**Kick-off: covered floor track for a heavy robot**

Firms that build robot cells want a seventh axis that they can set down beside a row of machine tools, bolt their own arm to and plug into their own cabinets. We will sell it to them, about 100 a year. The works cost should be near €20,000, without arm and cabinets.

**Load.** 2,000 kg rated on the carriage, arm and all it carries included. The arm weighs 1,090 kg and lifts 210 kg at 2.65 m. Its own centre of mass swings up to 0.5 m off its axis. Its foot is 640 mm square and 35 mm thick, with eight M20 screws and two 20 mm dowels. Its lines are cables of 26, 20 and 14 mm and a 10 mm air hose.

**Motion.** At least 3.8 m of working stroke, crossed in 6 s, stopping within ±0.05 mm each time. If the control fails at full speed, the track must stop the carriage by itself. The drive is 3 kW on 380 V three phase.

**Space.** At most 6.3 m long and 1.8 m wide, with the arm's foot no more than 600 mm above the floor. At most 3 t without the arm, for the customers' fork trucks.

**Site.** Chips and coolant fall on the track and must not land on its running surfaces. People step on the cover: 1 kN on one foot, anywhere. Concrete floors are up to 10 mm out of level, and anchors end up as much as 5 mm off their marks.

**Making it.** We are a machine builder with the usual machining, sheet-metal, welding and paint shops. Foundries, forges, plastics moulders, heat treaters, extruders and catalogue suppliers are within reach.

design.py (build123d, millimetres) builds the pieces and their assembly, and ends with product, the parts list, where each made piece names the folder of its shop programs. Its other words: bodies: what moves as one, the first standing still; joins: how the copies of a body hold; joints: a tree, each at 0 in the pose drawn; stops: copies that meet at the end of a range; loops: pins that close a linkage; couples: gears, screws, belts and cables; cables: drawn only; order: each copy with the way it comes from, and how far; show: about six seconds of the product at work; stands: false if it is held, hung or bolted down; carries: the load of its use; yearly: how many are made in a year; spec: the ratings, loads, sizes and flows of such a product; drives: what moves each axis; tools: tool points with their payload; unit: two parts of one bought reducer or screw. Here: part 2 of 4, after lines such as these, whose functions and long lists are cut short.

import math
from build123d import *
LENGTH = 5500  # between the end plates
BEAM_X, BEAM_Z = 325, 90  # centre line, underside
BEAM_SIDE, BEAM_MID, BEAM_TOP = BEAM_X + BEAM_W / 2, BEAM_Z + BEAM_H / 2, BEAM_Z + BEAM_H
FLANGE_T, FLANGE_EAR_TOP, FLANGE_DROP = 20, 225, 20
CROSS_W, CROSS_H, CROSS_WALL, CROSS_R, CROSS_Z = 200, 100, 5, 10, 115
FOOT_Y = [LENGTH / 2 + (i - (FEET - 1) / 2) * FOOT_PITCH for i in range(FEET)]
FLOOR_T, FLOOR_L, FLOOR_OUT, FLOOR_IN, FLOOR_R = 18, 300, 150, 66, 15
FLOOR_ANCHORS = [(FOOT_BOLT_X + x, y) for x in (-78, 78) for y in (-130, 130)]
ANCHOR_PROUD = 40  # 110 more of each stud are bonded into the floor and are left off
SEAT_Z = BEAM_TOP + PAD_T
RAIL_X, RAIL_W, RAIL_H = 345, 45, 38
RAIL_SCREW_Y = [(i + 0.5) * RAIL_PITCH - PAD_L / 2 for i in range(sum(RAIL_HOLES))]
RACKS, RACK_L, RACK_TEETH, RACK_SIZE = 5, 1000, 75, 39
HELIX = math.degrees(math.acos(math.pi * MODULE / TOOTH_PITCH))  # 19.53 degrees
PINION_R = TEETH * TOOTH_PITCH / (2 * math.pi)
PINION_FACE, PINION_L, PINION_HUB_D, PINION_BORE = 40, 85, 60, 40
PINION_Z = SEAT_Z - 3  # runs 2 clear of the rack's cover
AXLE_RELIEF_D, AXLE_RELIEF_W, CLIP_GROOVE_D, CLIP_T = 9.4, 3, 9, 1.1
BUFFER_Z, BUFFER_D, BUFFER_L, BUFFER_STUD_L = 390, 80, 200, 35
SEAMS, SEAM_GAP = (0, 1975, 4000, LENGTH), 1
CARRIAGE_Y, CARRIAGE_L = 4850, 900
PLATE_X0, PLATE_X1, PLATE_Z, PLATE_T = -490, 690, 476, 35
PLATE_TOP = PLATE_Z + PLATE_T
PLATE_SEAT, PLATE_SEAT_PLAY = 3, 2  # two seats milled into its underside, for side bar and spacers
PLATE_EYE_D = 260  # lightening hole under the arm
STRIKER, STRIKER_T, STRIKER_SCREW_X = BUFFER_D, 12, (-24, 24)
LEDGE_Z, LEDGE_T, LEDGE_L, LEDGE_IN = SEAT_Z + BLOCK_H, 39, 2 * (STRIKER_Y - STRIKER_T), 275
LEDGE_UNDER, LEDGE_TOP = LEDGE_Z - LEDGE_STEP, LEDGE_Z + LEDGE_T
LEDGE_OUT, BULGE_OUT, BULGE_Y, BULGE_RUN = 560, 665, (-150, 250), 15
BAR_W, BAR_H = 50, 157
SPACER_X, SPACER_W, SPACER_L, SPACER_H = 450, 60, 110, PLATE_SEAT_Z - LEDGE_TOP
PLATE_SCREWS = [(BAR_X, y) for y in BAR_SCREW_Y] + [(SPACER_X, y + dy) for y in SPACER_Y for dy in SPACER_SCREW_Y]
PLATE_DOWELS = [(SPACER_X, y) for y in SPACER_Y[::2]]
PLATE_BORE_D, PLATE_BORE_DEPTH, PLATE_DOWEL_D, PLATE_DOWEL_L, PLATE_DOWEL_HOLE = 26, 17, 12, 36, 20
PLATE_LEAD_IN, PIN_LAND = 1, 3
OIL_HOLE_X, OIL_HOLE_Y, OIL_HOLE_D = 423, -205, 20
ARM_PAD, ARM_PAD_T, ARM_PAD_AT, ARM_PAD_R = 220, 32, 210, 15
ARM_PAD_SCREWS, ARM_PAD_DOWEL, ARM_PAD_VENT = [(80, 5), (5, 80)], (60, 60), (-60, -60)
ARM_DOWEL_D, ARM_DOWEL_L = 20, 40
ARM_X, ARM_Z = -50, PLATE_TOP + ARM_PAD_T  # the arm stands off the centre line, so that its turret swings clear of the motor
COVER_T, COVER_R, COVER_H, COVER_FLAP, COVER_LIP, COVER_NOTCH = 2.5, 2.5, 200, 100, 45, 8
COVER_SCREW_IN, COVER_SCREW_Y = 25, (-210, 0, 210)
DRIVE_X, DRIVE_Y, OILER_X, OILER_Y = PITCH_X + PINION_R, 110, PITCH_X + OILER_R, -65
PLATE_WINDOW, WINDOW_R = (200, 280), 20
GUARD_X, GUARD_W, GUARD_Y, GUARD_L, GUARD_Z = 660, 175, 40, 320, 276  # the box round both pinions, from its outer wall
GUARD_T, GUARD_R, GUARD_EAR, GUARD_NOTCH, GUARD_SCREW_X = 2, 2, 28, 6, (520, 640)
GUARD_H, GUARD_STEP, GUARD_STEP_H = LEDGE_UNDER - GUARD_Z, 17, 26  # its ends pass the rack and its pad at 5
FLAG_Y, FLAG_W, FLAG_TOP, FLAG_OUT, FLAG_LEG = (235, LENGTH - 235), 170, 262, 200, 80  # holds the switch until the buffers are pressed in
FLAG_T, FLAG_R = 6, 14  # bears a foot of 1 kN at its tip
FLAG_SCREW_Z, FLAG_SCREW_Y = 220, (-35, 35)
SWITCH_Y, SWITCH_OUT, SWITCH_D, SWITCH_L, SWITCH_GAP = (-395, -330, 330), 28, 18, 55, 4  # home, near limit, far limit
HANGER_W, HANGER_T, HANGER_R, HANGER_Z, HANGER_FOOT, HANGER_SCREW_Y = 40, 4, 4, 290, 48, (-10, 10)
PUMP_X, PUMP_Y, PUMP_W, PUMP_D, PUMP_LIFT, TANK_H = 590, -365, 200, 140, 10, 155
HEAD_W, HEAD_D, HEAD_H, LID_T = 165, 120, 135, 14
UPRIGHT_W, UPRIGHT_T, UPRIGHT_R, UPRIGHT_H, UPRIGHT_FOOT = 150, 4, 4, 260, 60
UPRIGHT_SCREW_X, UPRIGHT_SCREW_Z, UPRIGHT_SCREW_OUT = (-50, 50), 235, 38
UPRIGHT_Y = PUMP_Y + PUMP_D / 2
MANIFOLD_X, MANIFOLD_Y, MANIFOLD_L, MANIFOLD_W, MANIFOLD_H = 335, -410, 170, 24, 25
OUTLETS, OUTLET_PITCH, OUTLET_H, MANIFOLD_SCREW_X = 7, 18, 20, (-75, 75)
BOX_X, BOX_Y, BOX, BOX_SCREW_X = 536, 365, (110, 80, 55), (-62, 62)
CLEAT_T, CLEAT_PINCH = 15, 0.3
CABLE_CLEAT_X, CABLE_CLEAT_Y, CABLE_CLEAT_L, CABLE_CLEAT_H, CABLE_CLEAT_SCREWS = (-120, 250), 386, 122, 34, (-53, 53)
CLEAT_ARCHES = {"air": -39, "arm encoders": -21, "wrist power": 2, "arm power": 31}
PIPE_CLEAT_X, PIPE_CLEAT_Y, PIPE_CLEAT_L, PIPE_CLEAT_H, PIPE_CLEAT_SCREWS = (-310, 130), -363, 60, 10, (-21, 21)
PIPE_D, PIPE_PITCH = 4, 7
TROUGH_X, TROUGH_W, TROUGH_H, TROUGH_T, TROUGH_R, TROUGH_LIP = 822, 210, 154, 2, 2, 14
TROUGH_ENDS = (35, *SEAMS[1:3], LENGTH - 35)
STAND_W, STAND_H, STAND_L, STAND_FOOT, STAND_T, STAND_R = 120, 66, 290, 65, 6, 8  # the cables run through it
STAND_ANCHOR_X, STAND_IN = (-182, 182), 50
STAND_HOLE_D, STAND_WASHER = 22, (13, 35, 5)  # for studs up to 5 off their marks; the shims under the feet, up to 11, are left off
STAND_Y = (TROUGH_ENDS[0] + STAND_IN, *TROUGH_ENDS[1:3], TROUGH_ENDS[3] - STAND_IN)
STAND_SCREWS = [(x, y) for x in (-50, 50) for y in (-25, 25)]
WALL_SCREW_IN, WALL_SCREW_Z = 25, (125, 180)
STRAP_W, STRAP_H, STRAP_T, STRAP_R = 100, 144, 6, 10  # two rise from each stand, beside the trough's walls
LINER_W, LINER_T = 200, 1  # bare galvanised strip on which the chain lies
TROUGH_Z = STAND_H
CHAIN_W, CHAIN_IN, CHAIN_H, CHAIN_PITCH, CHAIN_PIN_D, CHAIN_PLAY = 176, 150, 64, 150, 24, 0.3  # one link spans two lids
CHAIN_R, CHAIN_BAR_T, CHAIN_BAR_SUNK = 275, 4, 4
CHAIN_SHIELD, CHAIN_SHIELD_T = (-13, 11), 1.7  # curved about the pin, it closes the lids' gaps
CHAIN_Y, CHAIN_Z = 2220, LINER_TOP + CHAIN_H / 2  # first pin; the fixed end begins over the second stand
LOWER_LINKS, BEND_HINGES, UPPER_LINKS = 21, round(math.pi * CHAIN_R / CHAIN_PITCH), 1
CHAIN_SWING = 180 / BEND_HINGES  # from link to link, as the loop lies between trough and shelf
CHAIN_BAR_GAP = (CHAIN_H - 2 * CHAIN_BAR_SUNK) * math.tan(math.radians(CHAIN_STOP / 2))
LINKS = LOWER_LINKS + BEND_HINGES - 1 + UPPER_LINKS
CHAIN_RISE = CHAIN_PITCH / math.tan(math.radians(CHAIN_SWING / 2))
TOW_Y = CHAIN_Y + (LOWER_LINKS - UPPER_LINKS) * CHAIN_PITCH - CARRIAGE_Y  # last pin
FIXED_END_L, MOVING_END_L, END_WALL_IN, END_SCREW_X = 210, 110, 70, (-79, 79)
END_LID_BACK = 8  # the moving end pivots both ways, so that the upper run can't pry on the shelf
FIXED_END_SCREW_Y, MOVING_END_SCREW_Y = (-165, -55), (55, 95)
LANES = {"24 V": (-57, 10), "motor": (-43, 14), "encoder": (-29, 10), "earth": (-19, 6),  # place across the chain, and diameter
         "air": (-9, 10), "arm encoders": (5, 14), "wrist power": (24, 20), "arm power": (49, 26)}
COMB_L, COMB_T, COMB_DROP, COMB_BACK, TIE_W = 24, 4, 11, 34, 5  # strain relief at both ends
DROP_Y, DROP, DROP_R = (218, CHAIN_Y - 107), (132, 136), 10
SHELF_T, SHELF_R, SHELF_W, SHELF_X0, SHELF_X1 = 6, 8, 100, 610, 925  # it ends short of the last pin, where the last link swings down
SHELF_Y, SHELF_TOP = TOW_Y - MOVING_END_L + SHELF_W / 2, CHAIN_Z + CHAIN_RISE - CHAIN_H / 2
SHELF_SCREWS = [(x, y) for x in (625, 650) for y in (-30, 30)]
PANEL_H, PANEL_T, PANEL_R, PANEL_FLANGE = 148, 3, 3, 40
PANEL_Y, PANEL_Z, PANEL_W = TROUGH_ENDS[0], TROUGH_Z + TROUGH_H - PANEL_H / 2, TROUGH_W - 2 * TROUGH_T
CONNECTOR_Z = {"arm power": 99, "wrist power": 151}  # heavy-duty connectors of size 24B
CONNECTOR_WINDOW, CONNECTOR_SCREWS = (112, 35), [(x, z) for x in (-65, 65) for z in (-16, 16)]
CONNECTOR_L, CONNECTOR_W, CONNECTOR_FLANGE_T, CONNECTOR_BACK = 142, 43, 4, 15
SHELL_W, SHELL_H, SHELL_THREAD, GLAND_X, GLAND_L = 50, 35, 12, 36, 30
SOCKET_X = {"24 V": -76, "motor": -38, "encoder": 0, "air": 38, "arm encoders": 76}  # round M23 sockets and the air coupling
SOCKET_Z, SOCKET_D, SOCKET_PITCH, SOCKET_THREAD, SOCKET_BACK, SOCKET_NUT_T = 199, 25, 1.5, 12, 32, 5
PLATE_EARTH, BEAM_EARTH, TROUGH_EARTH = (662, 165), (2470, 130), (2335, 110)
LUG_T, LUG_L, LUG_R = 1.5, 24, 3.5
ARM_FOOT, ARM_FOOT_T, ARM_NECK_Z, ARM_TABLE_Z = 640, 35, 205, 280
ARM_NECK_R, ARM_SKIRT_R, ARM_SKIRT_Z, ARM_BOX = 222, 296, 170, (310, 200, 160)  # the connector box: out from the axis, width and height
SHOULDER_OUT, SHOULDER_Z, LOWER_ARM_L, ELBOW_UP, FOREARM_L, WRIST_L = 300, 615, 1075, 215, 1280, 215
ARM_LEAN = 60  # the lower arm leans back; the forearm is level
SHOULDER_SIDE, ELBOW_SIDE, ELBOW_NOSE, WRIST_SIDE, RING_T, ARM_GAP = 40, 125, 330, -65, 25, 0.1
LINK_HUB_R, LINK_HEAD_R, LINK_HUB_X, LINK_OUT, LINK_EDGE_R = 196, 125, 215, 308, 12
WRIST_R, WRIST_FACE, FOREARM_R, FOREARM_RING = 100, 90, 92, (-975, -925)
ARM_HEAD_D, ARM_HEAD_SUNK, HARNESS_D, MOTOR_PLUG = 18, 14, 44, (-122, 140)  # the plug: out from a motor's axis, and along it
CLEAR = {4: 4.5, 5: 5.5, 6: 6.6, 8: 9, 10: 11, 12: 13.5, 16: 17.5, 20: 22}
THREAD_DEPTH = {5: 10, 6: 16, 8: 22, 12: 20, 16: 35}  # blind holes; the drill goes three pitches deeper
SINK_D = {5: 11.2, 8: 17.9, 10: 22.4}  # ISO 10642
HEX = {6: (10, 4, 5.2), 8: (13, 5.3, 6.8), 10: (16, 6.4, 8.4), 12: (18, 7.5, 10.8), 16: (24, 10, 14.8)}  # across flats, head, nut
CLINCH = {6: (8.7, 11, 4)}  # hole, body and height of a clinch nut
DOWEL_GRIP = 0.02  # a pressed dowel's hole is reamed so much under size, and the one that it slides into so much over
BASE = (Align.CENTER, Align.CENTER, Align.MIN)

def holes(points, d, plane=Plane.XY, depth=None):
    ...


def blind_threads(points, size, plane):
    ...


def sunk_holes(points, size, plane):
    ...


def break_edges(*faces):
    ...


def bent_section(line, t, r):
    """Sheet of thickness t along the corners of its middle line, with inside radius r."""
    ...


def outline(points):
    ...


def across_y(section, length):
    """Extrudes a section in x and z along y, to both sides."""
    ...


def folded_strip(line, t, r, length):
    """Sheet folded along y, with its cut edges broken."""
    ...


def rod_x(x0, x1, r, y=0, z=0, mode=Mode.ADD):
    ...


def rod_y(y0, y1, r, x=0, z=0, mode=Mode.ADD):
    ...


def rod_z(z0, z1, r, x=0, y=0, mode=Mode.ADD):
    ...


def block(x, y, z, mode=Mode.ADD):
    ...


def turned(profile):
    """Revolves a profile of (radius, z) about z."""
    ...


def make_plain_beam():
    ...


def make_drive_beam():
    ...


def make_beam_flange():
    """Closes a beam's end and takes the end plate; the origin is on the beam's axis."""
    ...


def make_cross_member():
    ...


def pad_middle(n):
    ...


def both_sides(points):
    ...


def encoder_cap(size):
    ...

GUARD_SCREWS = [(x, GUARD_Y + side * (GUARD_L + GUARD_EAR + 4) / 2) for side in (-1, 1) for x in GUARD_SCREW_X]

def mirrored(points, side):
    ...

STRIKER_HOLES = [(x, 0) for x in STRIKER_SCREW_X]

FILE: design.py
def make_striker():
    with BuildPart() as striker:
        Box(STRIKER, STRIKER, STRIKER_T, align=BASE)
        sunk_holes(STRIKER_HOLES, 8, Plane.XY.offset(STRIKER_T))
    return striker.part


PLATE_SEATS = [(PLATE_X0, PLATE_X0 + BAR_W + PLATE_SEAT_PLAY), (SPACER_X - SPACER_W / 2 - PLATE_SEAT_PLAY, SPACER_X + SPACER_W / 2 + PLATE_SEAT_PLAY)]
PLATE_BELOW = Plane.XY.rotated((180, 0, 0)).offset(-PLATE_SEAT)
COVER_SCREWS = [(PLATE_X1 - COVER_SCREW_IN, y) for y in COVER_SCREW_Y]
SHELF_FOOT_SCREWS = [(x, SHELF_Y + y) for x, y in SHELF_SCREWS]
UPRIGHT_FOOT_SCREWS = [(PUMP_X + x, UPRIGHT_Y + UPRIGHT_SCREW_OUT) for x in UPRIGHT_SCREW_X]
MANIFOLD_SCREWS = [(MANIFOLD_X + x, MANIFOLD_Y) for x in MANIFOLD_SCREW_X]
BOX_SCREWS = [(BOX_X + x, BOX_Y) for x in BOX_SCREW_X]
CABLE_CLEAT_HOLES = [(x, CABLE_CLEAT_Y + y) for x in CABLE_CLEAT_X for y in CABLE_CLEAT_SCREWS]
PIPE_CLEAT_HOLES = [(x, PIPE_CLEAT_Y + y) for x in PIPE_CLEAT_X for y in PIPE_CLEAT_SCREWS]
PLATE_SMALL_SCREWS = MANIFOLD_SCREWS + BOX_SCREWS + CABLE_CLEAT_HOLES + PIPE_CLEAT_HOLES + [PLATE_EARTH]


def make_top_plate():
    top = Plane.XY.offset(PLATE_T)
    with BuildPart() as plate:
        with BuildSketch():
            with Locations(((PLATE_X0 + PLATE_X1) / 2, 0)):
                Rectangle(PLATE_X1 - PLATE_X0, CARRIAGE_L)
            with Locations((ARM_X, 0)):
                Circle(PLATE_EYE_D / 2, mode=Mode.SUBTRACT)
            with Locations((DRIVE_X, DRIVE_Y)):
                RectangleRounded(*PLATE_WINDOW, WINDOW_R, mode=Mode.SUBTRACT)
        extrude(amount=PLATE_T)
        for x in PLATE_SEATS:
            block(x, (-CARRIAGE_L / 2, CARRIAGE_L / 2), (0, PLATE_SEAT), Mode.SUBTRACT)
        with Locations(top), Locations(*PLATE_SCREWS):
            CounterBoreHole(CLEAR[16] / 2, PLATE_BORE_D / 2, PLATE_BORE_DEPTH)
        holes(both_sides([(OIL_HOLE_X, OIL_HOLE_Y)]), OIL_HOLE_D)
        levels, sides = plate.faces().filter_by(Plane.XY).group_by(Axis.Z), plate.faces().sort_by(Axis.X)
        break_edges(*levels[0], *levels[-1], sides[0], sides[-1])
        with Locations(PLATE_BELOW), Locations(*PLATE_DOWELS):
            CounterSinkHole((PLATE_DOWEL_D + DOWEL_GRIP) / 2, PLATE_DOWEL_D / 2 + PLATE_LEAD_IN, counter_sink_angle=90)
        holes(COVER_SCREWS, CLEAR[6])
        blind_threads(SHELF_FOOT_SCREWS + UPRIGHT_FOOT_SCREWS, 8, top)
        blind_threads(PLATE_SMALL_SCREWS, 6, top)
    return plate.part


def make_arm_pad():
    with BuildPart() as pad:
        with BuildSketch():
            RectangleRounded(ARM_PAD, ARM_PAD, ARM_PAD_R)
        extrude(amount=ARM_PAD_T)
        holes(ARM_PAD_SCREWS, 20)
        holes([ARM_PAD_VENT], CLEAR[6])
        holes([ARM_PAD_DOWEL], ARM_DOWEL_D - DOWEL_GRIP)
    return pad.part


def make_drive_cover():
    """The outer wall lies on z = 0, its length along x and its lower edge on y = 0."""
    t, end, short = COVER_T, CARRIAGE_L / 2, COVER_H - COVER_NOTCH
    flaps = [(t / 2 - end, COVER_FLAP), (t / 2 - end, t / 2), (end - t / 2, t / 2), (end - t / 2, COVER_FLAP)]
    lip = [(short - t, t / 2), (COVER_H - t / 2, t / 2), (COVER_H - t / 2, COVER_LIP)]
    with BuildPart() as cover:
        add(Pos(Y=short / 2) * folded_strip(flaps, t, COVER_R, short))
        add(Rot(Z=90) * folded_strip(lip, t, COVER_R, CARRIAGE_L - 2 * COVER_NOTCH))
        holes([(y, COVER_SCREW_IN) for y in COVER_SCREW_Y], CLINCH[6][0], Plane.XZ.offset(-COVER_H), 2 * t)
    return cover.part


def make_cable_cleat():
    """Stands on y = 0, with an arch over each of the arm's lines."""
    with BuildPart() as cleat:
        with BuildSketch() as profile:
            Rectangle(CABLE_CLEAT_L, CABLE_CLEAT_H, align=BASE[1:])
            fillet(profile.vertices().group_by(Axis.Y)[-1], 2)
            for line, x in CLEAT_ARCHES.items():
                d = LANES[line][1]
                with Locations((x, -CLEAT_PINCH)):
                    SlotOverall(2 * d, d, rotation=90, mode=Mode.SUBTRACT)
        extrude(amount=CLEAT_T)
        holes([(x, CLEAT_T / 2) for x in CABLE_CLEAT_SCREWS], CLEAR[6], Plane.XZ)
    return cleat.part


def make_pipe_cleat():
    """Stands on y = 0 and bridges three oil lines."""
    with BuildPart() as cleat:
        with BuildSketch() as profile:
            Rectangle(PIPE_CLEAT_L, PIPE_CLEAT_H, align=BASE[1:])
            fillet(profile.vertices().group_by(Axis.Y)[-1], 2)
            RectangleRounded(3 * PIPE_PITCH, 2 * (PIPE_D - CLEAT_PINCH), 1, mode=Mode.SUBTRACT)
        extrude(amount=CLEAT_T)
        holes([(x, CLEAT_T / 2) for x in PIPE_CLEAT_SCREWS], CLEAR[6], Plane.XZ)
    return cleat.part


# Bent brackets: each has the corners of its middle line in x and z, and its width along y

SHELF_LINE = [(SHELF_X0, SHELF_T / 2), (PLATE_X1 - SHELF_T / 2, SHELF_T / 2),
              (PLATE_X1 - SHELF_T / 2, SHELF_TOP - PLATE_TOP - SHELF_T / 2), (SHELF_X1, SHELF_TOP - PLATE_TOP - SHELF_T / 2)]
SHELF_CHAIN_SCREWS = [(TROUGH_X + x, TOW_Y - y - SHELF_Y) for x in END_SCREW_X for y in MOVING_END_SCREW_Y]


def make_chain_shelf():
    with BuildPart() as shelf:
        add(folded_strip(SHELF_LINE, SHELF_T, SHELF_R, SHELF_W))
        holes(SHELF_SCREWS, CLEAR[8])
        holes(SHELF_CHAIN_SCREWS, CLEAR[6])
    return shelf.part


def hat_line(width, height, lip, t):
    """A channel on z = 0, whose lips turn outward."""
    half = [((width - t) / 2, t / 2), ((width - t) / 2, height - t / 2), (width / 2 + lip, height - t / 2)]
    return mirrored(half[::-1], -1) + half


GUARD_HOLES = [(y - GUARD_Y, GUARD_X - x) for x, y in GUARD_SCREWS]
GUARD_BACK_H = GUARD_H - 2


def make_pinion_guard():
    """The outer wall stands on y = 0, and the open side faces the rack."""
    t = GUARD_T
    back = [(t / 2, GUARD_BACK_H), (t / 2, t / 2), (GUARD_NOTCH, t / 2)]
    with BuildPart() as guard:
        ends = Plane.XZ.offset(-GUARD_NOTCH) * bent_section(hat_line(GUARD_L, GUARD_H, GUARD_EAR, t), t, GUARD_R)
        extrude(ends, amount=GUARD_W - GUARD_NOTCH, dir=(0, 1, 0))
        extrude(Plane.YZ * bent_section(back, t, GUARD_R), amount=GUARD_L / 2 - GUARD_NOTCH, both=True)
        block((-GUARD_L, GUARD_L), (GUARD_W - GUARD_STEP, GUARD_W), (GUARD_STEP_H, GUARD_H), Mode.SUBTRACT)
        holes(GUARD_HOLES, CLEAR[6])
    return guard.part


def angle_line(foot, height, t):
    """An angle with its heel on the origin, its foot along +x and its leg along +z."""
    return [(t / 2, height), (t / 2, t / 2), (foot, t / 2)]


UPRIGHT_LINE = angle_line(UPRIGHT_FOOT, UPRIGHT_H, UPRIGHT_T)
UPRIGHT_HOLES = [(UPRIGHT_SCREW_OUT, y) for y in UPRIGHT_SCREW_X], [(y, UPRIGHT_SCREW_Z) for y in UPRIGHT_SCREW_X]


def make_pump_bracket():
    with BuildPart() as bracket:
        across_y(bent_section(UPRIGHT_LINE, UPRIGHT_T, UPRIGHT_R), UPRIGHT_W)
        holes(UPRIGHT_HOLES[0], CLEAR[8])
        holes(UPRIGHT_HOLES[1], CLEAR[8], Plane.YZ)
    return bracket.part


HANGER_LINE = angle_line(HANGER_FOOT, LEDGE_TOP - 6 - HANGER_Z, HANGER_T)
HANGER_HOLES = [(SWITCH_OUT, 0)], [(y, LEDGE_Z + LEDGE_T / 2 - HANGER_Z) for y in HANGER_SCREW_Y]


def make_switch_bracket():
    with BuildPart() as bracket:
        across_y(bent_section(HANGER_LINE, HANGER_T, HANGER_R), HANGER_W)
        holes(HANGER_HOLES[0], SWITCH_D + 0.5)
        holes(HANGER_HOLES[1], CLEAR[6], Plane.YZ)
    return bracket.part


FLAG_LINE = angle_line(FLAG_OUT, FLAG_LEG, FLAG_T)
FLAG_HOLES = [(y, FLAG_TOP - FLAG_SCREW_Z) for y in FLAG_SCREW_Y]


def make_limit_flag():
    with BuildPart() as flag:
        across_y(bent_section(FLAG_LINE, FLAG_T, FLAG_R), FLAG_W)
        holes(FLAG_HOLES, CLEAR[8], Plane.YZ)
    return flag.part


PANEL_LINE = [(side * (PANEL_W - PANEL_T) / 2, z) for side, z in ((-1, PANEL_FLANGE), (-1, PANEL_T / 2), (1, PANEL_T / 2), (1, PANEL_FLANGE))]
CONNECTORS = [(0, z - PANEL_Z) for z in CONNECTOR_Z.values()]
CONNECTOR_HOLES = [(x, z0 + z) for _, z0 in CONNECTORS for x, z in CONNECTOR_SCREWS]
SOCKETS = {line: (x, SOCKET_Z - PANEL_Z) for line, x in SOCKET_X.items()}


def make_connector_bracket():
    """Its outer face lies on z = 0, and its y points up."""
    with BuildPart() as bracket:
        across_y(bent_section(PANEL_LINE, PANEL_T, PANEL_R), PANEL_H)
        with BuildSketch(), Locations(*CONNECTORS):
            RectangleRounded(*CONNECTOR_WINDOW, 2)
        extrude(amount=PANEL_T, mode=Mode.SUBTRACT)
        holes(CONNECTOR_HOLES, CLEAR[4])
        holes(SOCKETS.values(), SOCKET_D + 0.5)
        holes([(z - PANEL_Z, WALL_SCREW_IN) for z in WALL_SCREW_Z], CLINCH[6][0], Plane.YZ)
    return bracket.part


# Trough

TROUGH_LINE = hat_line(TROUGH_W, TROUGH_H, TROUGH_LIP, TROUGH_T)
TROUGH_SCREWS = [(x, y0 + y) for y0 in STAND_Y for x, y in STAND_SCREWS]
FIXED_END_SCREWS = [(x, CHAIN_Y + y) for x in END_SCREW_X for y in FIXED_END_SCREW_Y]
WALL_SCREWS = [(y + side * WALL_SCREW_IN, z) for y in STAND_Y for side in (-1, 1) for z in WALL_SCREW_Z]
PANEL_SCREWS, STRAP_SCREWS = WALL_SCREWS[:len(WALL_SCREW_Z)], WALL_SCREWS[len(WALL_SCREW_Z):]  # the first ones hold the connector panel too


def trough_length(n):
    return TROUGH_ENDS[n + 1] - TROUGH_ENDS[n] - SEAM_GAP


def trough_middle(n):
    return (TROUGH_ENDS[n] + TROUGH_ENDS[n + 1]) / 2


def in_trough(n, y):
    return TROUGH_ENDS[n] < y < TROUGH_ENDS[n + 1]


def trough_holes(n):
    return [(x, y - trough_middle(n)) for x, y in TROUGH_SCREWS + FIXED_END_SCREWS if in_trough(n, y)]


def trough_channel(n):
    with BuildPart() as channel:
        add(folded_strip(TROUGH_LINE, TROUGH_T, TROUGH_R, trough_length(n)))
        holes(trough_holes(n), CLEAR[6])
        holes([(y - trough_middle(n), z - TROUGH_Z) for y, z in WALL_SCREWS if in_trough(n, y)], CLEAR[6], Plane.YZ)
    return channel.part


def liner_strip(n):
    with BuildSketch() as strip:
        RectangleRounded(LINER_W, trough_length(n), 2)
    extrude(strip.sketch, amount=LINER_T)
    holes(trough_holes(n), CLEAR[6])


def cable_slot(n):
    with BuildSketch() as slot, Locations((0, DROP_Y[n] - trough_middle(n))):
        RectangleRounded(*DROP, DROP_R)
    extrude(slot.sketch, amount=TROUGH_T, mode=Mode.SUBTRACT)


def make_near_trough():
    with BuildPart() as trough:
        add(trough_channel(0))
        cable_slot(0)
    return trough.part


def make_middle_trough():
    with BuildPart() as trough:
        add(trough_channel(1))
        cable_slot(1)
        earth = (TROUGH_EARTH[0] - trough_middle(1), TROUGH_EARTH[1] - TROUGH_Z)
        holes([earth], CLINCH[6][0], Plane.YZ.offset(-TROUGH_W / 2), TROUGH_T + 1)
    return trough.part


def make_far_trough():
    with BuildPart() as trough:
        add(trough_channel(2))
    return trough.part


def make_near_liner():
    with BuildPart() as liner:
        liner_strip(0)
        cable_slot(0)
    return liner.part


def make_middle_liner():
    with BuildPart() as liner:
        liner_strip(1)
        cable_slot(1)
    return liner.part


def make_far_liner():
    with BuildPart() as liner:
        liner_strip(2)
    return liner.part


def make_edge_trim():
    """A rubber channel round a cable slot; the trough's underside is on z = 0."""
    grip = TROUGH_T + LINER_T
    with BuildPart() as trim:
        for z0, z1, out in ((-2, 0, 1), (0, grip, 0), (grip, grip + 2, 3)):
            with BuildSketch(Plane.XY.offset(z0)):
                RectangleRounded(DROP[0] + 2 * out, DROP[1] + 2 * out, DROP_R + out)
                RectangleRounded(DROP[0] - 4, DROP[1] - 4, DROP_R - 2, mode=Mode.SUBTRACT)
            extrude(amount=z1 - z0)
    return trim.part


STAND_LINE = hat_line(STAND_L, STAND_H, STAND_FOOT, STAND_T)


def make_trough_stand():
    """A hat, drawn on its back: the face that carries the trough lies on z = 0."""
    with BuildPart() as stand:
        add(folded_strip(STAND_LINE, STAND_T, STAND_R, STAND_W))
        holes(STAND_SCREWS, 6)
        holes([(x, 0) for x in STAND_ANCHOR_X], STAND_HOLE_D)
    return stand.part


STRAP_HOLES = [(side * WALL_SCREW_IN, z - STAND_H) for side in (-1, 1) for z in WALL_SCREW_Z]


def make_trough_strap():
    """Stands on y = 0, welded to a stand's shoulder; it holds the trough's wall upright, and two walls in line at a seam."""
    with BuildPart() as strap:
        with BuildSketch() as blank:
            Rectangle(STRAP_W, STRAP_H, align=BASE[1:])
            fillet(blank.vertices().group_by(Axis.Y)[-1], STRAP_R)
        extrude(amount=STRAP_T)
        holes(STRAP_HOLES, CLEAR[6])
    return strap.part


# Cable chain: each link has its pins on the origin and the eyes for the next link's pins at one pitch along y

CHAIN_SPLIT = (CHAIN_W + CHAIN_IN) / 4


def chain_cheeks(y, way, length, x0, x1):
    """Two plates, each with a round end about y, that run on for a length toward way."""
    for side in (1, -1):
        rod_x(side * x0, side * x1, CHAIN_H / 2, y)
        block((side * x0, side * x1), (y, y + way * length), (-CHAIN_H / 2, CHAIN_H / 2))


def chain_pins(length, mode=Mode.ADD):
    chain_cheeks(0, 1, length, CHAIN_IN / 2, CHAIN_SPLIT - CHAIN_PLAY / 2)
    for side in (1, -1):
        rod_x(side * CHAIN_IN / 2, side * CHAIN_W / 2, (CHAIN_PIN_D - CHAIN_PLAY) / 2, mode=mode)


def chain_eyes(y, length):
    chain_cheeks(y, -1, length, CHAIN_SPLIT + CHAIN_PLAY / 2, CHAIN_W / 2)
    rod_x(-CHAIN_W, CHAIN_W, CHAIN_PIN_D / 2, y, mode=Mode.SUBTRACT)


def chain_walls(y, inner):
    for side in (1, -1):
        block((side * inner, side * CHAIN_W / 2), y, (-CHAIN_H / 2, CHAIN_H / 2))


def chain_lid(side, y, held):
    """A cross lid over the length y, joined to the side plates over the length held; side 1 is the inside of the bend."""
    z = side * (CHAIN_H / 2 - CHAIN_BAR_SUNK), side * (CHAIN_H / 2 - CHAIN_BAR_SUNK - CHAIN_BAR_T)
    block((CHAIN_PLAY - CHAIN_IN / 2, CHAIN_IN / 2 - CHAIN_PLAY), y, z)
    block((-CHAIN_IN / 2, CHAIN_IN / 2), held, z)


CHAIN_CLEAR = CHAIN_H / 2 + 1  # from a pin to the wall that the next link's cheek turns against


def make_chain_link():
    far, under = CHAIN_PITCH - CHAIN_CLEAR, CHAIN_H / 2 - CHAIN_BAR_SUNK - CHAIN_BAR_T
    inside, seam = (CHAIN_PLAY - CHAIN_IN / 2, CHAIN_IN / 2 - CHAIN_PLAY), ((CHAIN_PITCH - CHAIN_BAR_GAP) / 2, (CHAIN_PITCH + CHAIN_BAR_GAP) / 2)
    with BuildPart() as link:
        rod_x(*inside, under - CHAIN_PLAY)
        rod_x(*inside, under - CHAIN_PLAY - CHAIN_SHIELD_T, mode=Mode.SUBTRACT)
        block(inside, CHAIN_SHIELD, (-under, under), Mode.INTERSECT)
        chain_pins(far)
        chain_eyes(CHAIN_PITCH, far)
        chain_walls((CHAIN_CLEAR, far), CHAIN_IN / 2)
        for side, gap in ((1, CHAIN_BAR_GAP), (-1, 0)):
            chain_lid(side, (gap / 2, CHAIN_PITCH - gap / 2), (gap / 2, far))
            block(inside, (CHAIN_BAR_GAP / 2, CHAIN_SHIELD[1]), (side * (under - 2 * CHAIN_SHIELD_T), side * under))  # the shield's root
            block((-CHAIN_IN / 2, CHAIN_IN / 2), seam, (side * (under + CHAIN_SHIELD_T), side * CHAIN_H), Mode.SUBTRACT)  # where the two lids lap
    return link.part


def make_chain_fixed_end():
    held = (-FIXED_END_L, -CHAIN_CLEAR)
    with BuildPart() as end:
        chain_eyes(0, CHAIN_CLEAR)
        chain_walls(held, END_WALL_IN)
        chain_lid(1, (-FIXED_END_L, -CHAIN_BAR_GAP / 2), held)
        holes([(x, y) for x in END_SCREW_X for y in FIXED_END_SCREW_Y], 6, Plane.XY.offset(-CHAIN_H / 2), THREAD_DEPTH[6])
    return end.part


def make_chain_moving_end():
    held = (CHAIN_CLEAR, MOVING_END_L)
    with BuildPart() as end:
        chain_pins(CHAIN_CLEAR, Mode.SUBTRACT)
        chain_walls(held, END_WALL_IN)
        for side in (1, -1):
            chain_lid(side, (END_LID_BACK, MOVING_END_L), held)
        holes([(x, y) for x in END_SCREW_X for y in MOVING_END_SCREW_Y], 6, Plane.XY.offset(CHAIN_H / 2), THREAD_DEPTH[6])
    return end.part


def make_chain_end_pin():
    with BuildPart() as pin:
        rod_x(CHAIN_IN / 2, CHAIN_W / 2, (CHAIN_PIN_D - CHAIN_PLAY) / 2)
    return pin.part


def make_cable_tie_plate():
    """The comb in each end bracket, on z = 0, with a tie round each line; the ties are drawn as one with it"""
    with BuildPart() as comb:
        block((-END_WALL_IN, END_WALL_IN), (-COMB_L, 0), (-COMB_T, 0))
        for x, d in LANES.values():
            block((x + d / 2 + 1.5, x + d / 2 + 2.5), (-COMB_L, -COMB_L / 3), (-COMB_T, 0), Mode.SUBTRACT)
            rod_y(-COMB_L / 2 - TIE_W, -COMB_L / 2, d / 2 + 1.2, x, d / 2)
            rod_y(-COMB_L, 0, d / 2 - 0.1, x, d / 2, Mode.SUBTRACT)
    return comb.part


def chain_angles(lying):
    """The angle at each hinge when so many links lie in the trough; the last of them may be partly lifted."""
    return [CHAIN_SWING * max(0, min(k + 1, lying + BEND_HINGES) - max(k, lying)) for k in range(LINKS)]


def chain_places():
    """The place of each link, and last that of the moving end."""
    places, place = [], Pos(TROUGH_X, CHAIN_Y, CHAIN_Z)
    for angle in chain_angles(LOWER_LINKS) + [0]:
        places.append(place * Rot(X=angle))
        place = places[-1] * Pos(Y=CHAIN_PITCH)
    return places


# Other bought units


def make_buffer():
    r = BUFFER_D / 2
    with BuildPart() as buffer:
        turned([(0, -BUFFER_STUD_L), (6, -BUFFER_STUD_L), (6, 0), (r, 0), (r, BUFFER_L - 12), (r - 8, BUFFER_L), (0, BUFFER_L)])
    return buffer.part


def make_oil_tank():
    with BuildPart() as tank:
        with BuildSketch():
            RectangleRounded(PUMP_W, PUMP_D, 18)
        extrude(amount=TANK_H)
        with BuildSketch(Plane.XY.offset(3)):
            RectangleRounded(PUMP_W - 6, PUMP_D - 6, 15)
        extrude(amount=TANK_H, mode=Mode.SUBTRACT)
        with Locations(*[(x, -PUMP_D / 2, 10) for x in (-40, 40)]):
            Box(8, 5, TANK_H - 20, align=BASE)
    return tank.part


PUMP_SCREW_Z = UPRIGHT_SCREW_Z - PUMP_LIFT - TANK_H

def make_pump_head():
    """Lid, pump and timer, with the filler cap and the outlet."""
    front = PUMP_D / 2 - HEAD_D
    with BuildPart() as head:
        with BuildSketch():
            RectangleRounded(PUMP_W, PUMP_D, 18)
        extrude(amount=LID_T)
        with BuildSketch(), Locations((0, (PUMP_D - HEAD_D) / 2)):
            RectangleRounded(HEAD_W, HEAD_D, 8)
        extrude(amount=HEAD_H)
        block((12 - HEAD_W / 2, 0), (front, front + 2), (50, HEAD_H - 12), Mode.SUBTRACT)  # keypad
        rod_y(front - 12, front, 24, x=42, z=75)  # pressure gauge
        rod_z(0, LID_T + 20, 18, x=-45, y=front - 2)  # filler cap
        rod_x(-HEAD_W / 2 - 14, 0, 7, z=LID_T + 14)  # outlet
        rod_z(25 - TANK_H, 0, 22)  # gear pump and strainer
        holes([(x, PUMP_SCREW_Z) for x in UPRIGHT_SCREW_X], 8, Plane.XZ.offset(-PUMP_D / 2), THREAD_DEPTH[8])
    return head.part


OUTLET_X = [(k - (OUTLETS - 1) / 2) * OUTLET_PITCH for k in range(OUTLETS)]


def make_oil_distributor():
    with BuildPart() as manifold:
        Box(MANIFOLD_L, MANIFOLD_W, MANIFOLD_H, align=BASE)
        with BuildSketch(Plane.XY.offset(MANIFOLD_H)), Locations(*[(x, 0) for x in OUTLET_X]):
            RegularPolygon(6, 6, major_radius=False)
        extrude(amount=OUTLET_H)
        rod_x(MANIFOLD_L / 2, MANIFOLD_L / 2 + 10, 6, z=MANIFOLD_H / 2)
        holes([(x, 0) for x in MANIFOLD_SCREW_X], CLEAR[6])
    return manifold.part


BOX_GLANDS = [(-32, 15), (-14, 15), (4, 15), (22, 15), (42, 20)]  # place and size: four M12 and one M16
BOX_GLAND_Z, BOX_GLAND_L, BOX_LUG_T = 22, 14, 4


def make_junction_box():
    with BuildPart() as box:
        with BuildSketch():
            RectangleRounded(*BOX[:2], 6)
        extrude(amount=BOX[2])
        with BuildSketch():
            SlotCenterToCenter(2 * BOX_SCREW_X[1], 16)
        extrude(amount=BOX_LUG_T)
        for x, d in BOX_GLANDS:
            rod_y(-BOX[1] / 2 - BOX_GLAND_L, 0, d / 2, x=x, z=BOX_GLAND_Z)
        holes([(x, 0) for x in BOX_SCREW_X], CLEAR[6])
    return box.part


def make_proximity_switch():
    with BuildPart() as switch:
        rod_z(0, SWITCH_L, SWITCH_D / 2)
        rod_z(SWITCH_L, SWITCH_L + 8, 5)
    return switch.part


SWITCH_NUT_T = 4


def make_switch_nut():
    with BuildPart() as nut:
        with BuildSketch():
            RegularPolygon(12, 6, major_radius=False, rotation=30)
            Circle(SWITCH_D / 2, mode=Mode.SUBTRACT)
        extrude(amount=SWITCH_NUT_T)
    return nut.part


def make_earth_lug():
    with BuildPart() as lug:
        rod_z(0, LUG_T, 6)
        block((0, LUG_L / 2), (-LUG_R, LUG_R), (0, LUG_T))
        rod_x(LUG_L / 2 - 2, LUG_L, LUG_R - 0.2, z=LUG_R)
        holes([(0, 0)], 6.4)
    return lug.part


def make_base_connector():
    """Bulkhead housing with its two locking levers open; its flange lies on z = 0."""
    w, h = CONNECTOR_WINDOW[0] / 2 - 1, CONNECTOR_WINDOW[1] / 2 - 0.5
    with BuildPart() as connector:
        with BuildSketch(Plane.XY.offset(12)):
            RectangleRounded(168, CONNECTOR_W + 4, 5)
            Rectangle(154, CONNECTOR_W - 1, mode=Mode.SUBTRACT)
            Rectangle(70, 2 * CONNECTOR_W, mode=Mode.SUBTRACT)
        extrude(amount=12)
        with BuildSketch():
            RectangleRounded(CONNECTOR_L, CONNECTOR_W, 4)
        extrude(amount=CONNECTOR_FLANGE_T)
        with BuildSketch():
            RectangleRounded(120, CONNECTOR_W, 4)
        extrude(amount=28)
        block((-w, w), (-h, h), (-CONNECTOR_BACK, 0))
        block((-w, w), (-h, h), (14, 28), Mode.SUBTRACT)
        holes(CONNECTOR_SCREWS, CLEAR[4])
    return connector.part


def back_shell(line):
    """Closes a connector's back, from z = 0 down: an M40 gland that grips the line's cable, and an M25 gland for earth wires."""
    with BuildPart() as shell:
        with BuildSketch():
            RectangleRounded(CONNECTOR_L, SHELL_W, 5)
        extrude(amount=-SHELL_H)
        with BuildSketch():
            RectangleRounded(*CONNECTOR_WINDOW, 2)
        extrude(amount=4 - SHELL_H, mode=Mode.SUBTRACT)
        for x, flats in ((GLAND_X, 46), (-GLAND_X, 30)):
            with BuildSketch(Plane.XY.offset(-SHELL_H)), Locations((x, 0)):
                RegularPolygon(flats / 2, 6, major_radius=False)
            extrude(amount=-GLAND_L / 2)
            rod_z(-SHELL_H - GLAND_L, -SHELL_H, flats / 2 - 3, x)
        holes([(GLAND_X, 0)], LANES[line][1])
        holes(CONNECTOR_SCREWS, 4, Plane.XY, SHELL_THREAD)
    return shell.part


def make_power_shell():
    return back_shell("arm power")


def make_wrist_shell():
    return back_shell("wrist power")


def bulkhead(nose):
    """A hexagon on z = 0 under the nose's profile; behind the panel a thread for the nut, and the gland."""
    r = SOCKET_D / 2
    turned([(0, -SOCKET_BACK), (r - 3, -SOCKET_BACK), (r - 1, 3 - SOCKET_BACK), (r - 1, -SOCKET_THREAD), (r, -SOCKET_THREAD), (r, 0), *nose])
    with BuildSketch() as collar:
        RegularPolygon(15, 6, major_radius=False, rotation=30)
    extrude(collar.sketch, amount=4)


def make_round_socket():
    with BuildPart() as receptacle:
        bulkhead([(11.5, 0), (11.5, 22), (9.5, 22), (9.5, 10), (0, 10)])
    return receptacle.part


def make_air_coupling():
    with BuildPart() as coupling:
        bulkhead([(10, 0), (10, 10), (13, 10), (13, 32), (11, 34), (6, 34), (6, 14), (0, 14)])
    return coupling.part


def make_socket_nut():
    with BuildPart() as nut:
        with BuildSketch():
            RegularPolygon(15, 6, major_radius=False, rotation=30)
            Circle(SOCKET_D / 2, mode=Mode.SUBTRACT)
        extrude(amount=SOCKET_NUT_T)
    return nut.part


# The arm, from outside only. It faces -y; each link's origin is on the axis that carries it.

ARM_CORNERS = [Rot(Z=90 * k) * Pos(ARM_PAD_AT, ARM_PAD_AT) for k in range(4)]
ARM_SCREWS = [tuple((corner * Pos(*p)).position)[:2] for corner in ARM_CORNERS for p in ARM_PAD_SCREWS]
ARM_DOWELS = [tuple((corner * Pos(*ARM_PAD_DOWEL)).position)[:2] for corner in ARM_CORNERS[::2]]
SPIGOT_R, SPIGOT_L = 60, 30
SHOULDER_BACK, ELBOW_SEAT, CASING_REAR = -100, 10, 230  # motor faces
ELBOW_BACK = -100
TURN_MOTOR = (-165, 125, 322)
BALANCER = (95, 500)
WRIST_MOTORS = [(-56, ELBOW_UP + 65), (56, ELBOW_UP + 65), (0, ELBOW_UP - 60)]
NOSE_SCREWS = [Plane.XZ.offset(ELBOW_NOSE).location * Pos(Y=ELBOW_UP) * Rot(Z=30 * k) * Pos(X=141) for k in range(12)]
COVER_HEADS = [Plane.YZ.offset(WRIST_FACE).location * Rot(Z=45 * k) * Pos(X=66) for k in range(8)]
LINK_CLAMPS = [((LINK_OUT + 36, 0, z), (0, 0, 1)) for z in (300, 940)]  # where the harness runs, and its way there
ELBOW_CLAMP = (260, -130, 200), (-1, -0.6, -0.2)


def head_wells(places):
    with Locations(*places):
        Hole(ARM_HEAD_D / 2 + 1, ARM_HEAD_SUNK)


def harness_clamp(centre, way, foot):
    """A ring round the harness, on a stay that starts in the casting at foot."""
    stay = Vector(centre) - Vector(foot)
    with Locations(Plane(foot, z_dir=stay)):
        Cylinder(15, stay.length - HARNESS_D / 2 - 2, align=BASE)
    with Locations(Plane(centre, z_dir=way)):
        Cylinder(HARNESS_D / 2 + 10, 40)
        Cylinder(HARNESS_D / 2, 80, mode=Mode.SUBTRACT)


def make_arm_base():
    """A smooth cone, blended into its neck and its square foot."""
    rim = ARM_FOOT / 2 - 2
    with BuildPart() as base:
        with BuildSketch() as foot:
            Rectangle(ARM_FOOT, ARM_FOOT)
            chamfer(foot.vertices(), 45)
        extrude(amount=ARM_FOOT_T)
        with BuildSketch(Plane.XZ) as cone:
            add(outline([(0, 0), (rim, 0), (rim, ARM_FOOT_T), (ARM_SKIRT_R, ARM_FOOT_T), (ARM_NECK_R, ARM_SKIRT_Z), (ARM_NECK_R, ARM_NECK_Z), (0, ARM_NECK_Z)]))
            fillet(cone.vertices().sort_by_distance((ARM_SKIRT_R, ARM_FOOT_T))[0], 30)
            fillet(cone.vertices().sort_by_distance((ARM_NECK_R, ARM_SKIRT_Z))[0], 80)
        revolve(axis=Axis.Z)
        with BuildSketch(Plane.YZ) as box:
            Rectangle(*ARM_BOX[1:], align=BASE[1:])
            fillet(box.vertices().group_by(Axis.Y)[-1], 20)
        extrude(amount=-ARM_BOX[0])
        holes(ARM_SCREWS, CLEAR[20], Plane.XY, ARM_FOOT_T)
        holes(ARM_DOWELS, ARM_DOWEL_D + 0.04, Plane.XY, ARM_DOWEL_L / 2 + 2)
    return base.part


def make_arm_base_reducer():
    with BuildPart() as reducer:
        rod_z(ARM_NECK_Z, ARM_TABLE_Z - ARM_GAP, ARM_NECK_R + 2)
        rod_z(ARM_NECK_Z, ARM_TABLE_Z + SPIGOT_L, SPIGOT_R)
    return reducer.part


def sections(rows):
    """Rounded rectangles across z, from rows of z, x0, x1, y0, y1 and corner radius."""
    return [Pos((x0 + x1) / 2, (y0 + y1) / 2, z) * RectangleRounded(x1 - x0, y1 - y0, r, mode=Mode.PRIVATE) for z, x0, x1, y0, y1, r in rows]


def make_arm_turret():
    table = TURN_MOTOR[2]
    pedestal = sections([(table - 2, -215, 62, -395, 10, 50), (375, -145, 50, -425, -40, 35), (445, -98, 36, -445, -110, 25), (520, -94, 34, -450, -140, 25)])
    with BuildPart() as turret:
        with BuildSketch(Plane.XY.offset(ARM_TABLE_Z)):
            Circle(335)
            with Locations((15, 165)):
                RectangleRounded(610, 330, 110)
            with Locations((-65, -300)):
                RectangleRounded(330, 220, 95)
        extrude(amount=table - ARM_TABLE_Z)
        loft(pedestal)
        rod_x(SHOULDER_BACK, SHOULDER_SIDE, 196, -SHOULDER_OUT, SHOULDER_Z)
        block((-60, 10), (-SHOULDER_OUT - 60, -SHOULDER_OUT + 60), (SHOULDER_Z, SHOULDER_Z + 222))  # hard stop
        rod_y(-SHOULDER_OUT - 190, -SHOULDER_OUT, 28, x=-30, z=510)  # lifting boss
        rod_y(-SHOULDER_OUT - 190, -SHOULDER_OUT - 172, 14, x=-30, z=510, mode=Mode.SUBTRACT)
        extrude(Plane.XZ.offset(330) * outline([(-222, table), (-80, table), (-80, 520)]), amount=12, both=True)  # rib under the motor
        extrude(Plane.YZ.offset(4) * outline([(-380, table), (-408, table), (-472, 490), (-380, 490)]), amount=20, dir=(1, 0, 0))  # and beside the window
        block((-62, 0), (-480, -330), (340, 410), Mode.SUBTRACT)  # cable window
        for x in (BALANCER[0] - 165, BALANCER[0] + 125):
            extrude(Plane.YZ.offset(x) * outline([(110, table), (310, table), (360, 530), (280, 550)]), amount=40, dir=(1, 0, 0))
        rod_z(ARM_TABLE_Z, ARM_TABLE_Z + SPIGOT_L + 1, SPIGOT_R + ARM_GAP, mode=Mode.SUBTRACT)
    return turret.part


def make_arm_balancer():
    """Spring case between its trunnions; its rod is left off"""
    with BuildPart() as balancer:
        rod_y(130, 640, 120)
        fillet(balancer.edges().filter_by(GeomType.CIRCLE), 20)
        rod_x(-125, 125, 30, y=320)
    return balancer.part


def joint_ring(r):
    rod_x(0, RING_T - ARM_GAP, r)
    rod_x(0, RING_T + SPIGOT_L, SPIGOT_R)


def make_arm_shoulder_reducer():
    with BuildPart() as reducer:
        joint_ring(186)
    return reducer.part


def make_arm_lower_link():
    """A box casting with a flat face from hub to head. Its flanks are creased: it steps out past the hub's recess, and narrows beside the elbow."""
    near, far, foot, top = SHOULDER_SIDE + RING_T, ELBOW_SIDE + RING_T, -LINK_HUB_R - 10, LOWER_ARM_L + LINK_HEAD_R + 10
    inner = [(near, foot), (near, 200), (110, 400), (128, 700), (far + 20, 900), (far + 20, top)]
    outer = [(LINK_OUT - 10, top), (LINK_OUT, 700), (LINK_OUT, 260), (LINK_HUB_X, 70), (LINK_HUB_X, foot)]
    taper = math.asin((LINK_HUB_R - LINK_HEAD_R) / LOWER_ARM_L)
    hub, head = ([(side * r * math.cos(taper), z + r * math.sin(taper)) for side in (-1, 1)] for r, z in ((LINK_HUB_R, 0), (LINK_HEAD_R, LOWER_ARM_L)))
    with BuildPart() as link:
        with BuildSketch(Plane.YZ):
            with BuildLine():
                ThreePointArc(hub[0], (0, -LINK_HUB_R), hub[1])
                ThreePointArc(head[0], (0, LOWER_ARM_L + LINK_HEAD_R), head[1])
                for ends in zip(hub, head):
                    Line(*ends)
            make_face()
        extrude(amount=2 * LINK_OUT, dir=(1, 0, 0))
        extrude(Plane.XZ * outline(inner + outer), amount=2 * LINK_HUB_R, both=True, mode=Mode.INTERSECT)
        fillet(link.edges().filter_by(Axis.Y, reverse=True), LINK_EDGE_R)
        rod_x(far, far + 40, LINK_HEAD_R - 15, z=LOWER_ARM_L)
        with BuildSketch(Plane.XZ.offset(70)), Locations(((far + LINK_OUT + 10) / 2, LOWER_ARM_L + 10)):
            RectangleRounded(100, 140, 15)
        extrude(amount=85)  # pad of the elbow's stop
        with Locations(Rot(X=ARM_LEAN - 35)), Locations(*[(x, 0, -200) for x in (105, 145, 185)]):
            Box(16, 70, 48)  # ribs of the stop lug
        rod_x(115, LINK_OUT, 165, mode=Mode.SUBTRACT)  # recess over the reducer's screws
        rod_x(255, LINK_OUT, 90, z=LOWER_ARM_L, mode=Mode.SUBTRACT)
        rod_x(near, near + SPIGOT_L + 1, SPIGOT_R + ARM_GAP, mode=Mode.SUBTRACT)
        rod_x(far, far + SPIGOT_L + 1, SPIGOT_R + ARM_GAP, z=LOWER_ARM_L, mode=Mode.SUBTRACT)
        for centre, way in LINK_CLAMPS:
            harness_clamp(centre, way, (LINK_OUT - 20, *centre[1:]))
    return link.part


def make_arm_elbow_reducer():
    with BuildPart() as reducer:
        joint_ring(150)
    return reducer.part


def make_arm_elbow_casing():
    with BuildPart() as casing:
        with BuildSketch(Plane.YZ.offset(ELBOW_BACK)) as side:
            add(outline([(-200, -100), (20, -165), (190, -90), (CASING_REAR - 20, ELBOW_UP), (-200, ELBOW_UP)]))
            fillet(side.vertices().filter_by_position(Axis.Y, -200, 0), 70)
        extrude(amount=ELBOW_SIDE - ELBOW_BACK, dir=(1, 0, 0))
        with BuildSketch(Plane.XZ.offset(-CASING_REAR)), Locations((0, ELBOW_UP + 10)):
            RectangleRounded(250, 270, 45)
        extrude(amount=CASING_REAR + 120)
        rod_y(-ELBOW_NOSE + ARM_GAP, -100, 158, z=ELBOW_UP)
        block((ELBOW_BACK - 45, ELBOW_BACK), (-215, -120), (-110, 40))  # cable clamp
        rod_x(ELBOW_SIDE, 2 * ELBOW_SIDE, 152, mode=Mode.SUBTRACT)
        block((2 * ELBOW_BACK, ELBOW_SEAT), (-90, 90), (-90, 90), Mode.SUBTRACT)  # the motor's well
        harness_clamp(*ELBOW_CLAMP, (ELBOW_SIDE - 15, 0, ELBOW_UP + 40))
        head_wells(NOSE_SCREWS)
        rod_y(-ELBOW_NOSE, -ELBOW_NOSE + SPIGOT_L + 1, SPIGOT_R + ARM_GAP, z=ELBOW_UP, mode=Mode.SUBTRACT)
    return casing.part


def make_arm_forearm():
    """The tube and the cheek that carries the wrist; the origin is over the elbow."""
    ring_front, ring_rear = FOREARM_RING
    tube = [(0, SPIGOT_L - ELBOW_NOSE), (SPIGOT_R, SPIGOT_L - ELBOW_NOSE), (SPIGOT_R, -ELBOW_NOSE), (126, -ELBOW_NOSE), (120, -390), (100, -520),
            (FOREARM_R, ring_rear), (FOREARM_R, ring_front), (112, ring_front), (112, -1045), (98, -1065), (0, -1065)]
    with BuildPart() as forearm:
        with BuildSketch(Plane.YZ.offset(WRIST_SIDE - RING_T)), Locations((95 - FOREARM_L, 0)):
            SlotCenterToCenter(190, 2 * WRIST_R + 16)
        extrude(amount=-50)
        fillet(forearm.edges().group_by(Axis.X)[0], 24)
        revolve(outline(tube), axis=Axis.Y)
    return forearm.part


def make_arm_forearm_ring():
    """The dark rim of the fourth axis's gear, behind the wrist."""
    with BuildPart() as ring:
        rod_y(*FOREARM_RING, 120)
        rod_y(*FOREARM_RING, FOREARM_R, mode=Mode.SUBTRACT)
    return ring.part


def make_arm_wrist_reducer():
    with BuildPart() as reducer:
        joint_ring(WRIST_R + 4)
    return reducer.part


def make_arm_wrist():
    with BuildPart() as wrist:
        rod_x(WRIST_SIDE, WRIST_FACE, WRIST_R)
        fillet(wrist.edges().group_by(Axis.X)[-1], 20)
        rod_y(70 - WRIST_L + ARM_GAP, 0, 64)
        head_wells(COVER_HEADS)
        rod_x(WRIST_SIDE, WRIST_SIDE + SPIGOT_L + 1, SPIGOT_R + ARM_GAP, mode=Mode.SUBTRACT)
        rod_y(70 - WRIST_L, 70 - WRIST_L + SPIGOT_L + 1, SPIGOT_R + ARM_GAP, mode=Mode.SUBTRACT)
    return wrist.part


def make_arm_flange():
    """Tool face to ISO 9409-1-125."""
    with BuildPart() as flange:
        revolve(outline([(0, SPIGOT_L + 70), (SPIGOT_R, SPIGOT_L + 70), (SPIGOT_R, 70), (87, 70), (87, 18), (80, 14), (80, 0),
                         (40, 0), (40, 8), (0, 8)]), axis=Axis.Y)
        with Locations(Plane.XZ), PolarLocations(62.5, 6):
            Hole(5, 16)
    return flange.part


def make_arm_screw_head():
    with BuildPart() as head:
        rod_z(-ARM_HEAD_SUNK, -1, ARM_HEAD_D / 2)
        socket(12, -1)
    return head.part


def arm_servo(size, length, plug=False):
    with BuildPart() as motor:
        with BuildSketch() as section:
            Rectangle(size, size)
            chamfer(section.vertices(), size / 10)
        extrude(amount=length)
        if plug:
            rod_x(MOTOR_PLUG[0], 0, 20, z=MOTOR_PLUG[1])
    return motor.part


def arm_servo_cap(size):
    with BuildPart() as cap:
        encoder_cap(size)
    return cap.part


# Standard parts


def socket(d, top):
    with BuildSketch(Plane.XY.offset(top)) as recess:
        RegularPolygon(0.4 * d, 6, major_radius=False)
    extrude(recess.sketch, amount=-0.4 * d, mode=Mode.SUBTRACT)


def shank(d, length):
    return [(0, -length), (d / 2 - 0.5, -length), (d / 2, 0.5 - length)]


def hexagon(d, height):
    with BuildSketch() as section:
        RegularPolygon(HEX[d][0] / 2, 6, major_radius=False)
    extrude(section.sketch, amount=height)


def make_cap_screw(d, length):
    r = {4: 7, 6: 10, 8: 13, 10: 16}.get(d, 1.5 * d) / 2
    with BuildPart() as screw:
        turned(shank(d, length) + [(d / 2, 0), (r, 0), (r, 0.9 * d), (r - 0.1 * d, d), (0, d)])
        socket(d, d)
    return screw.part


def make_sunk_screw(d, length):
    with BuildPart() as screw:
        turned(shank(d, length) + [(d / 2, (d - SINK_D[d]) / 2), (SINK_D[d] / 2, 0), (0, 0)])
        socket(0.75 * d, 0)
    return screw.part


def make_button_screw(length):
    with BuildPart() as screw:
        turned(shank(6, length) + [(3, 0), (5.25, 0), (5.25, 0.5), (4.4, 1.9), (2.4, 3.3), (0, 3.3)])
        socket(5, 3.3)
    return screw.part


def make_hex_bolt(d, length):
    with BuildPart() as bolt:
        turned(shank(d, length) + [(d / 2, 0), (0, 0)])
        hexagon(d, HEX[d][1])
    return bolt.part


def make_nut(d):
    with BuildPart() as nut:
        hexagon(d, HEX[d][2])
        holes([(0, 0)], d)
    return nut.part


def make_lock_nut():
    with BuildPart() as nut:
        hexagon(10, HEX[10][2])
        rod_z(0, 11.4, 7)
        holes([(0, 0)], 10)
    return nut.part


def make_clinch_nut(d):
    hole, body, height = CLINCH[d]
    with BuildPart() as nut:
        turned([(d / 2, -0.9), (hole / 2, -0.9), (hole / 2, 0), (body / 2, 0), (body / 2, height), (d / 2, height)])
    return nut.part


def make_dome_nut():
    with BuildPart() as nut:
        hexagon(12, 9.6)
        rod_z(0, 24, 8.55)
        fillet(nut.edges().group_by(Axis.Z)[-1], 8)
        holes([(0, 0)], 12, Plane.XY, 14.4)
    return nut.part


def make_washer(bore, outside, t):
    with BuildPart() as washer:
        rod_z(0, t, outside / 2)
        holes([(0, 0)], bore)
    return washer.part


def make_dowel(d, length):
    with BuildPart() as dowel:
        rod_z(0, length, d / 2)
        chamfer(dowel.edges().filter_by(GeomType.CIRCLE), d / 10)
    return dowel.part


def make_anchor():
    with BuildPart() as rod:
        turned([(0, 0), (6, 0), (6, ANCHOR_PROUD - 1), (5, ANCHOR_PROUD), (0, ANCHOR_PROUD)])
    return rod.part


def make_clip():
    with BuildPart() as clip:
        with BuildSketch():
            Circle(9.25)
            Circle(CLIP_GROOVE_D / 2, mode=Mode.SUBTRACT)
            with Locations((9.25, 0)):
                Rectangle(18.5, 7.6, mode=Mode.SUBTRACT)
        extrude(amount=CLIP_T)
    return clip.part


# Places

UP, DOWN = Location(), Rot(X=180)
TO_NEAR, TO_FAR, TO_CHAIN, FROM_CHAIN = Rot(X=90), Rot(X=-90), Rot(Y=90), Rot(Y=-90)  # where a piece's z points
HALF_TURN = (Location(), Rot(Z=180))
BED = Pos(Y=LENGTH / 2)
ENDS = [BED * turn * Pos(Y=-LENGTH / 2) for turn in HALF_TURN]
END_FACES = [end * TO_NEAR for end in ENDS]
FOOT_PLACES = [Pos(Y=y) * turn * Pos(X=BEAM_SIDE) for turn in HALF_TURN for y in FOOT_Y]
PADS = [BED * Pos(0, pad_middle(n), BEAM_TOP) for n in range(3)]
STAND_PLACES = [Pos(TROUGH_X, y) for y in STAND_Y]
CARRIAGE = Pos(Y=CARRIAGE_Y)
DRIVE, OILER = CARRIAGE * Pos(DRIVE_X, DRIVE_Y), CARRIAGE * Pos(OILER_X, OILER_Y)
STRIKER_PLACES = [CARRIAGE * Pos(side * RAIL_X, 0, BUFFER_Z) * turn * Pos(Y=-LEDGE_L / 2) * TO_NEAR for side in (-1, 1) for turn in HALF_TURN]
HANGER_PLACES = [CARRIAGE * Pos(LEDGE_OUT, y, HANGER_Z) for y in SWITCH_Y]
FLAG_PLACES = [Pos(BEAM_SIDE, y, FLAG_TOP) * DOWN for y in FLAG_Y]
PANEL = Pos(TROUGH_X, PANEL_Y, PANEL_Z) * TO_NEAR
WALLS = [(Pos(X=TROUGH_X + side * TROUGH_W / 2), turn) for side, turn in ((-1, FROM_CHAIN), (1, TO_CHAIN))]  # the trough's outer faces
EARTH_PLACES = [CARRIAGE * Pos(*PLATE_EARTH, PLATE_TOP), Pos(BEAM_SIDE, *BEAM_EARTH) * TO_CHAIN,
                Pos(TROUGH_X - TROUGH_W / 2, *TROUGH_EARTH) * FROM_CHAIN * Rot(Z=180)]
ACROSS = Pos(X=-CLEAT_T / 2) * Location(Plane.YZ)
CHAIN = chain_places()
COMBS = [Pos(TROUGH_X, CHAIN_Y - COMB_BACK, CHAIN_Z - COMB_DROP), CARRIAGE * Pos(TROUGH_X, TOW_Y - MOVING_END_L + COMB_L, CHAIN_Z + CHAIN_RISE - COMB_DROP)]
ARM = CARRIAGE * Pos(ARM_X, 0, ARM_Z)
SHOULDER = ARM * Pos(0, -SHOULDER_OUT, SHOULDER_Z)
LOWER_LINK = SHOULDER * Rot(X=-ARM_LEAN)
ELBOW = LOWER_LINK * Pos(Z=LOWER_ARM_L) * Rot(X=ARM_LEAN)
FOREARM = ELBOW * Pos(Z=ELBOW_UP)
WRIST = FOREARM * Pos(Y=-FOREARM_L)
TOOL = WRIST * Pos(Y=-WRIST_L)
ARM_MOTOR_PLACES = [ARM * Pos(*TURN_MOTOR), SHOULDER * Pos(X=SHOULDER_BACK) * FROM_CHAIN, ELBOW * Pos(X=ELBOW_SEAT) * FROM_CHAIN]
WRIST_MOTOR_PLACES = [ELBOW * Pos(x, CASING_REAR, z) * TO_FAR for x, z in WRIST_MOTORS]


def at(frames, points, z=0, turn=UP):
    """A place for each point in each frame, at the height z."""
    return [frame * Pos(x, y, z) * turn for frame in (frames if isinstance(frames, list) else [frames]) for x, y in points]


def on_walls(points, out=0, turn=UP):
    """A place for each y and z on both walls of the trough, pointing outward."""
    return [wall * Pos(0, y, z) * outward * Pos(Z=out) * turn for wall, outward in WALLS for y, z in points]


def copies(piece, places):
    return [place * piece for place in places]


def meshed(y, radius):
    """Turns a wheel at y on the carriage so that its teeth lie in the racks' gaps."""
    rolled = CARRIAGE_Y + y - (LENGTH - RACKS * RACK_L) / 2
    rolled += (PINION_Z + PINION_FACE / 2 - SEAT_Z - RACK_SIZE / 2) * -math.tan(math.radians(HELIX))
    return Rot(Z=180 + math.degrees(rolled / radius))


PINION = DRIVE * meshed(DRIVE_Y, PINION_R)
RAIL_SCREWS = both_sides([(RAIL_X, y) for y in RAIL_SCREW_Y])
PLATE_ANCHORS = at(FOOT_PLACES, FLOOR_ANCHORS, FLOOR_T)
STAND_ANCHORS = at(STAND_PLACES, [(x, 0) for x in STAND_ANCHOR_X], STAND_T)
ANCHORS = PLATE_ANCHORS + STAND_ANCHORS

if __name__ == "__main__":
    assembly = Compound(children=[
        BED * Pos(-BEAM_X, 0, BEAM_MID) * make_plain_beam(),  # Plain beam-1
        BED * Pos(BEAM_X, 0, BEAM_MID) * make_drive_beam(),  # Drive beam-1
        *copies(make_beam_flange(), [end * Pos(0, FLANGE_T / 2, BEAM_MID) * turn * Pos(BEAM_X, FLANGE_T / 2) * TO_NEAR for turn in HALF_TURN for end in (Location(), Pos(Y=LENGTH - FLANGE_T))]),  # Beam flange
        *copies(make_cross_member(), [Pos(0, y, CROSS_Z + CROSS_H / 2) for y in FOOT_Y]),  # Cross member
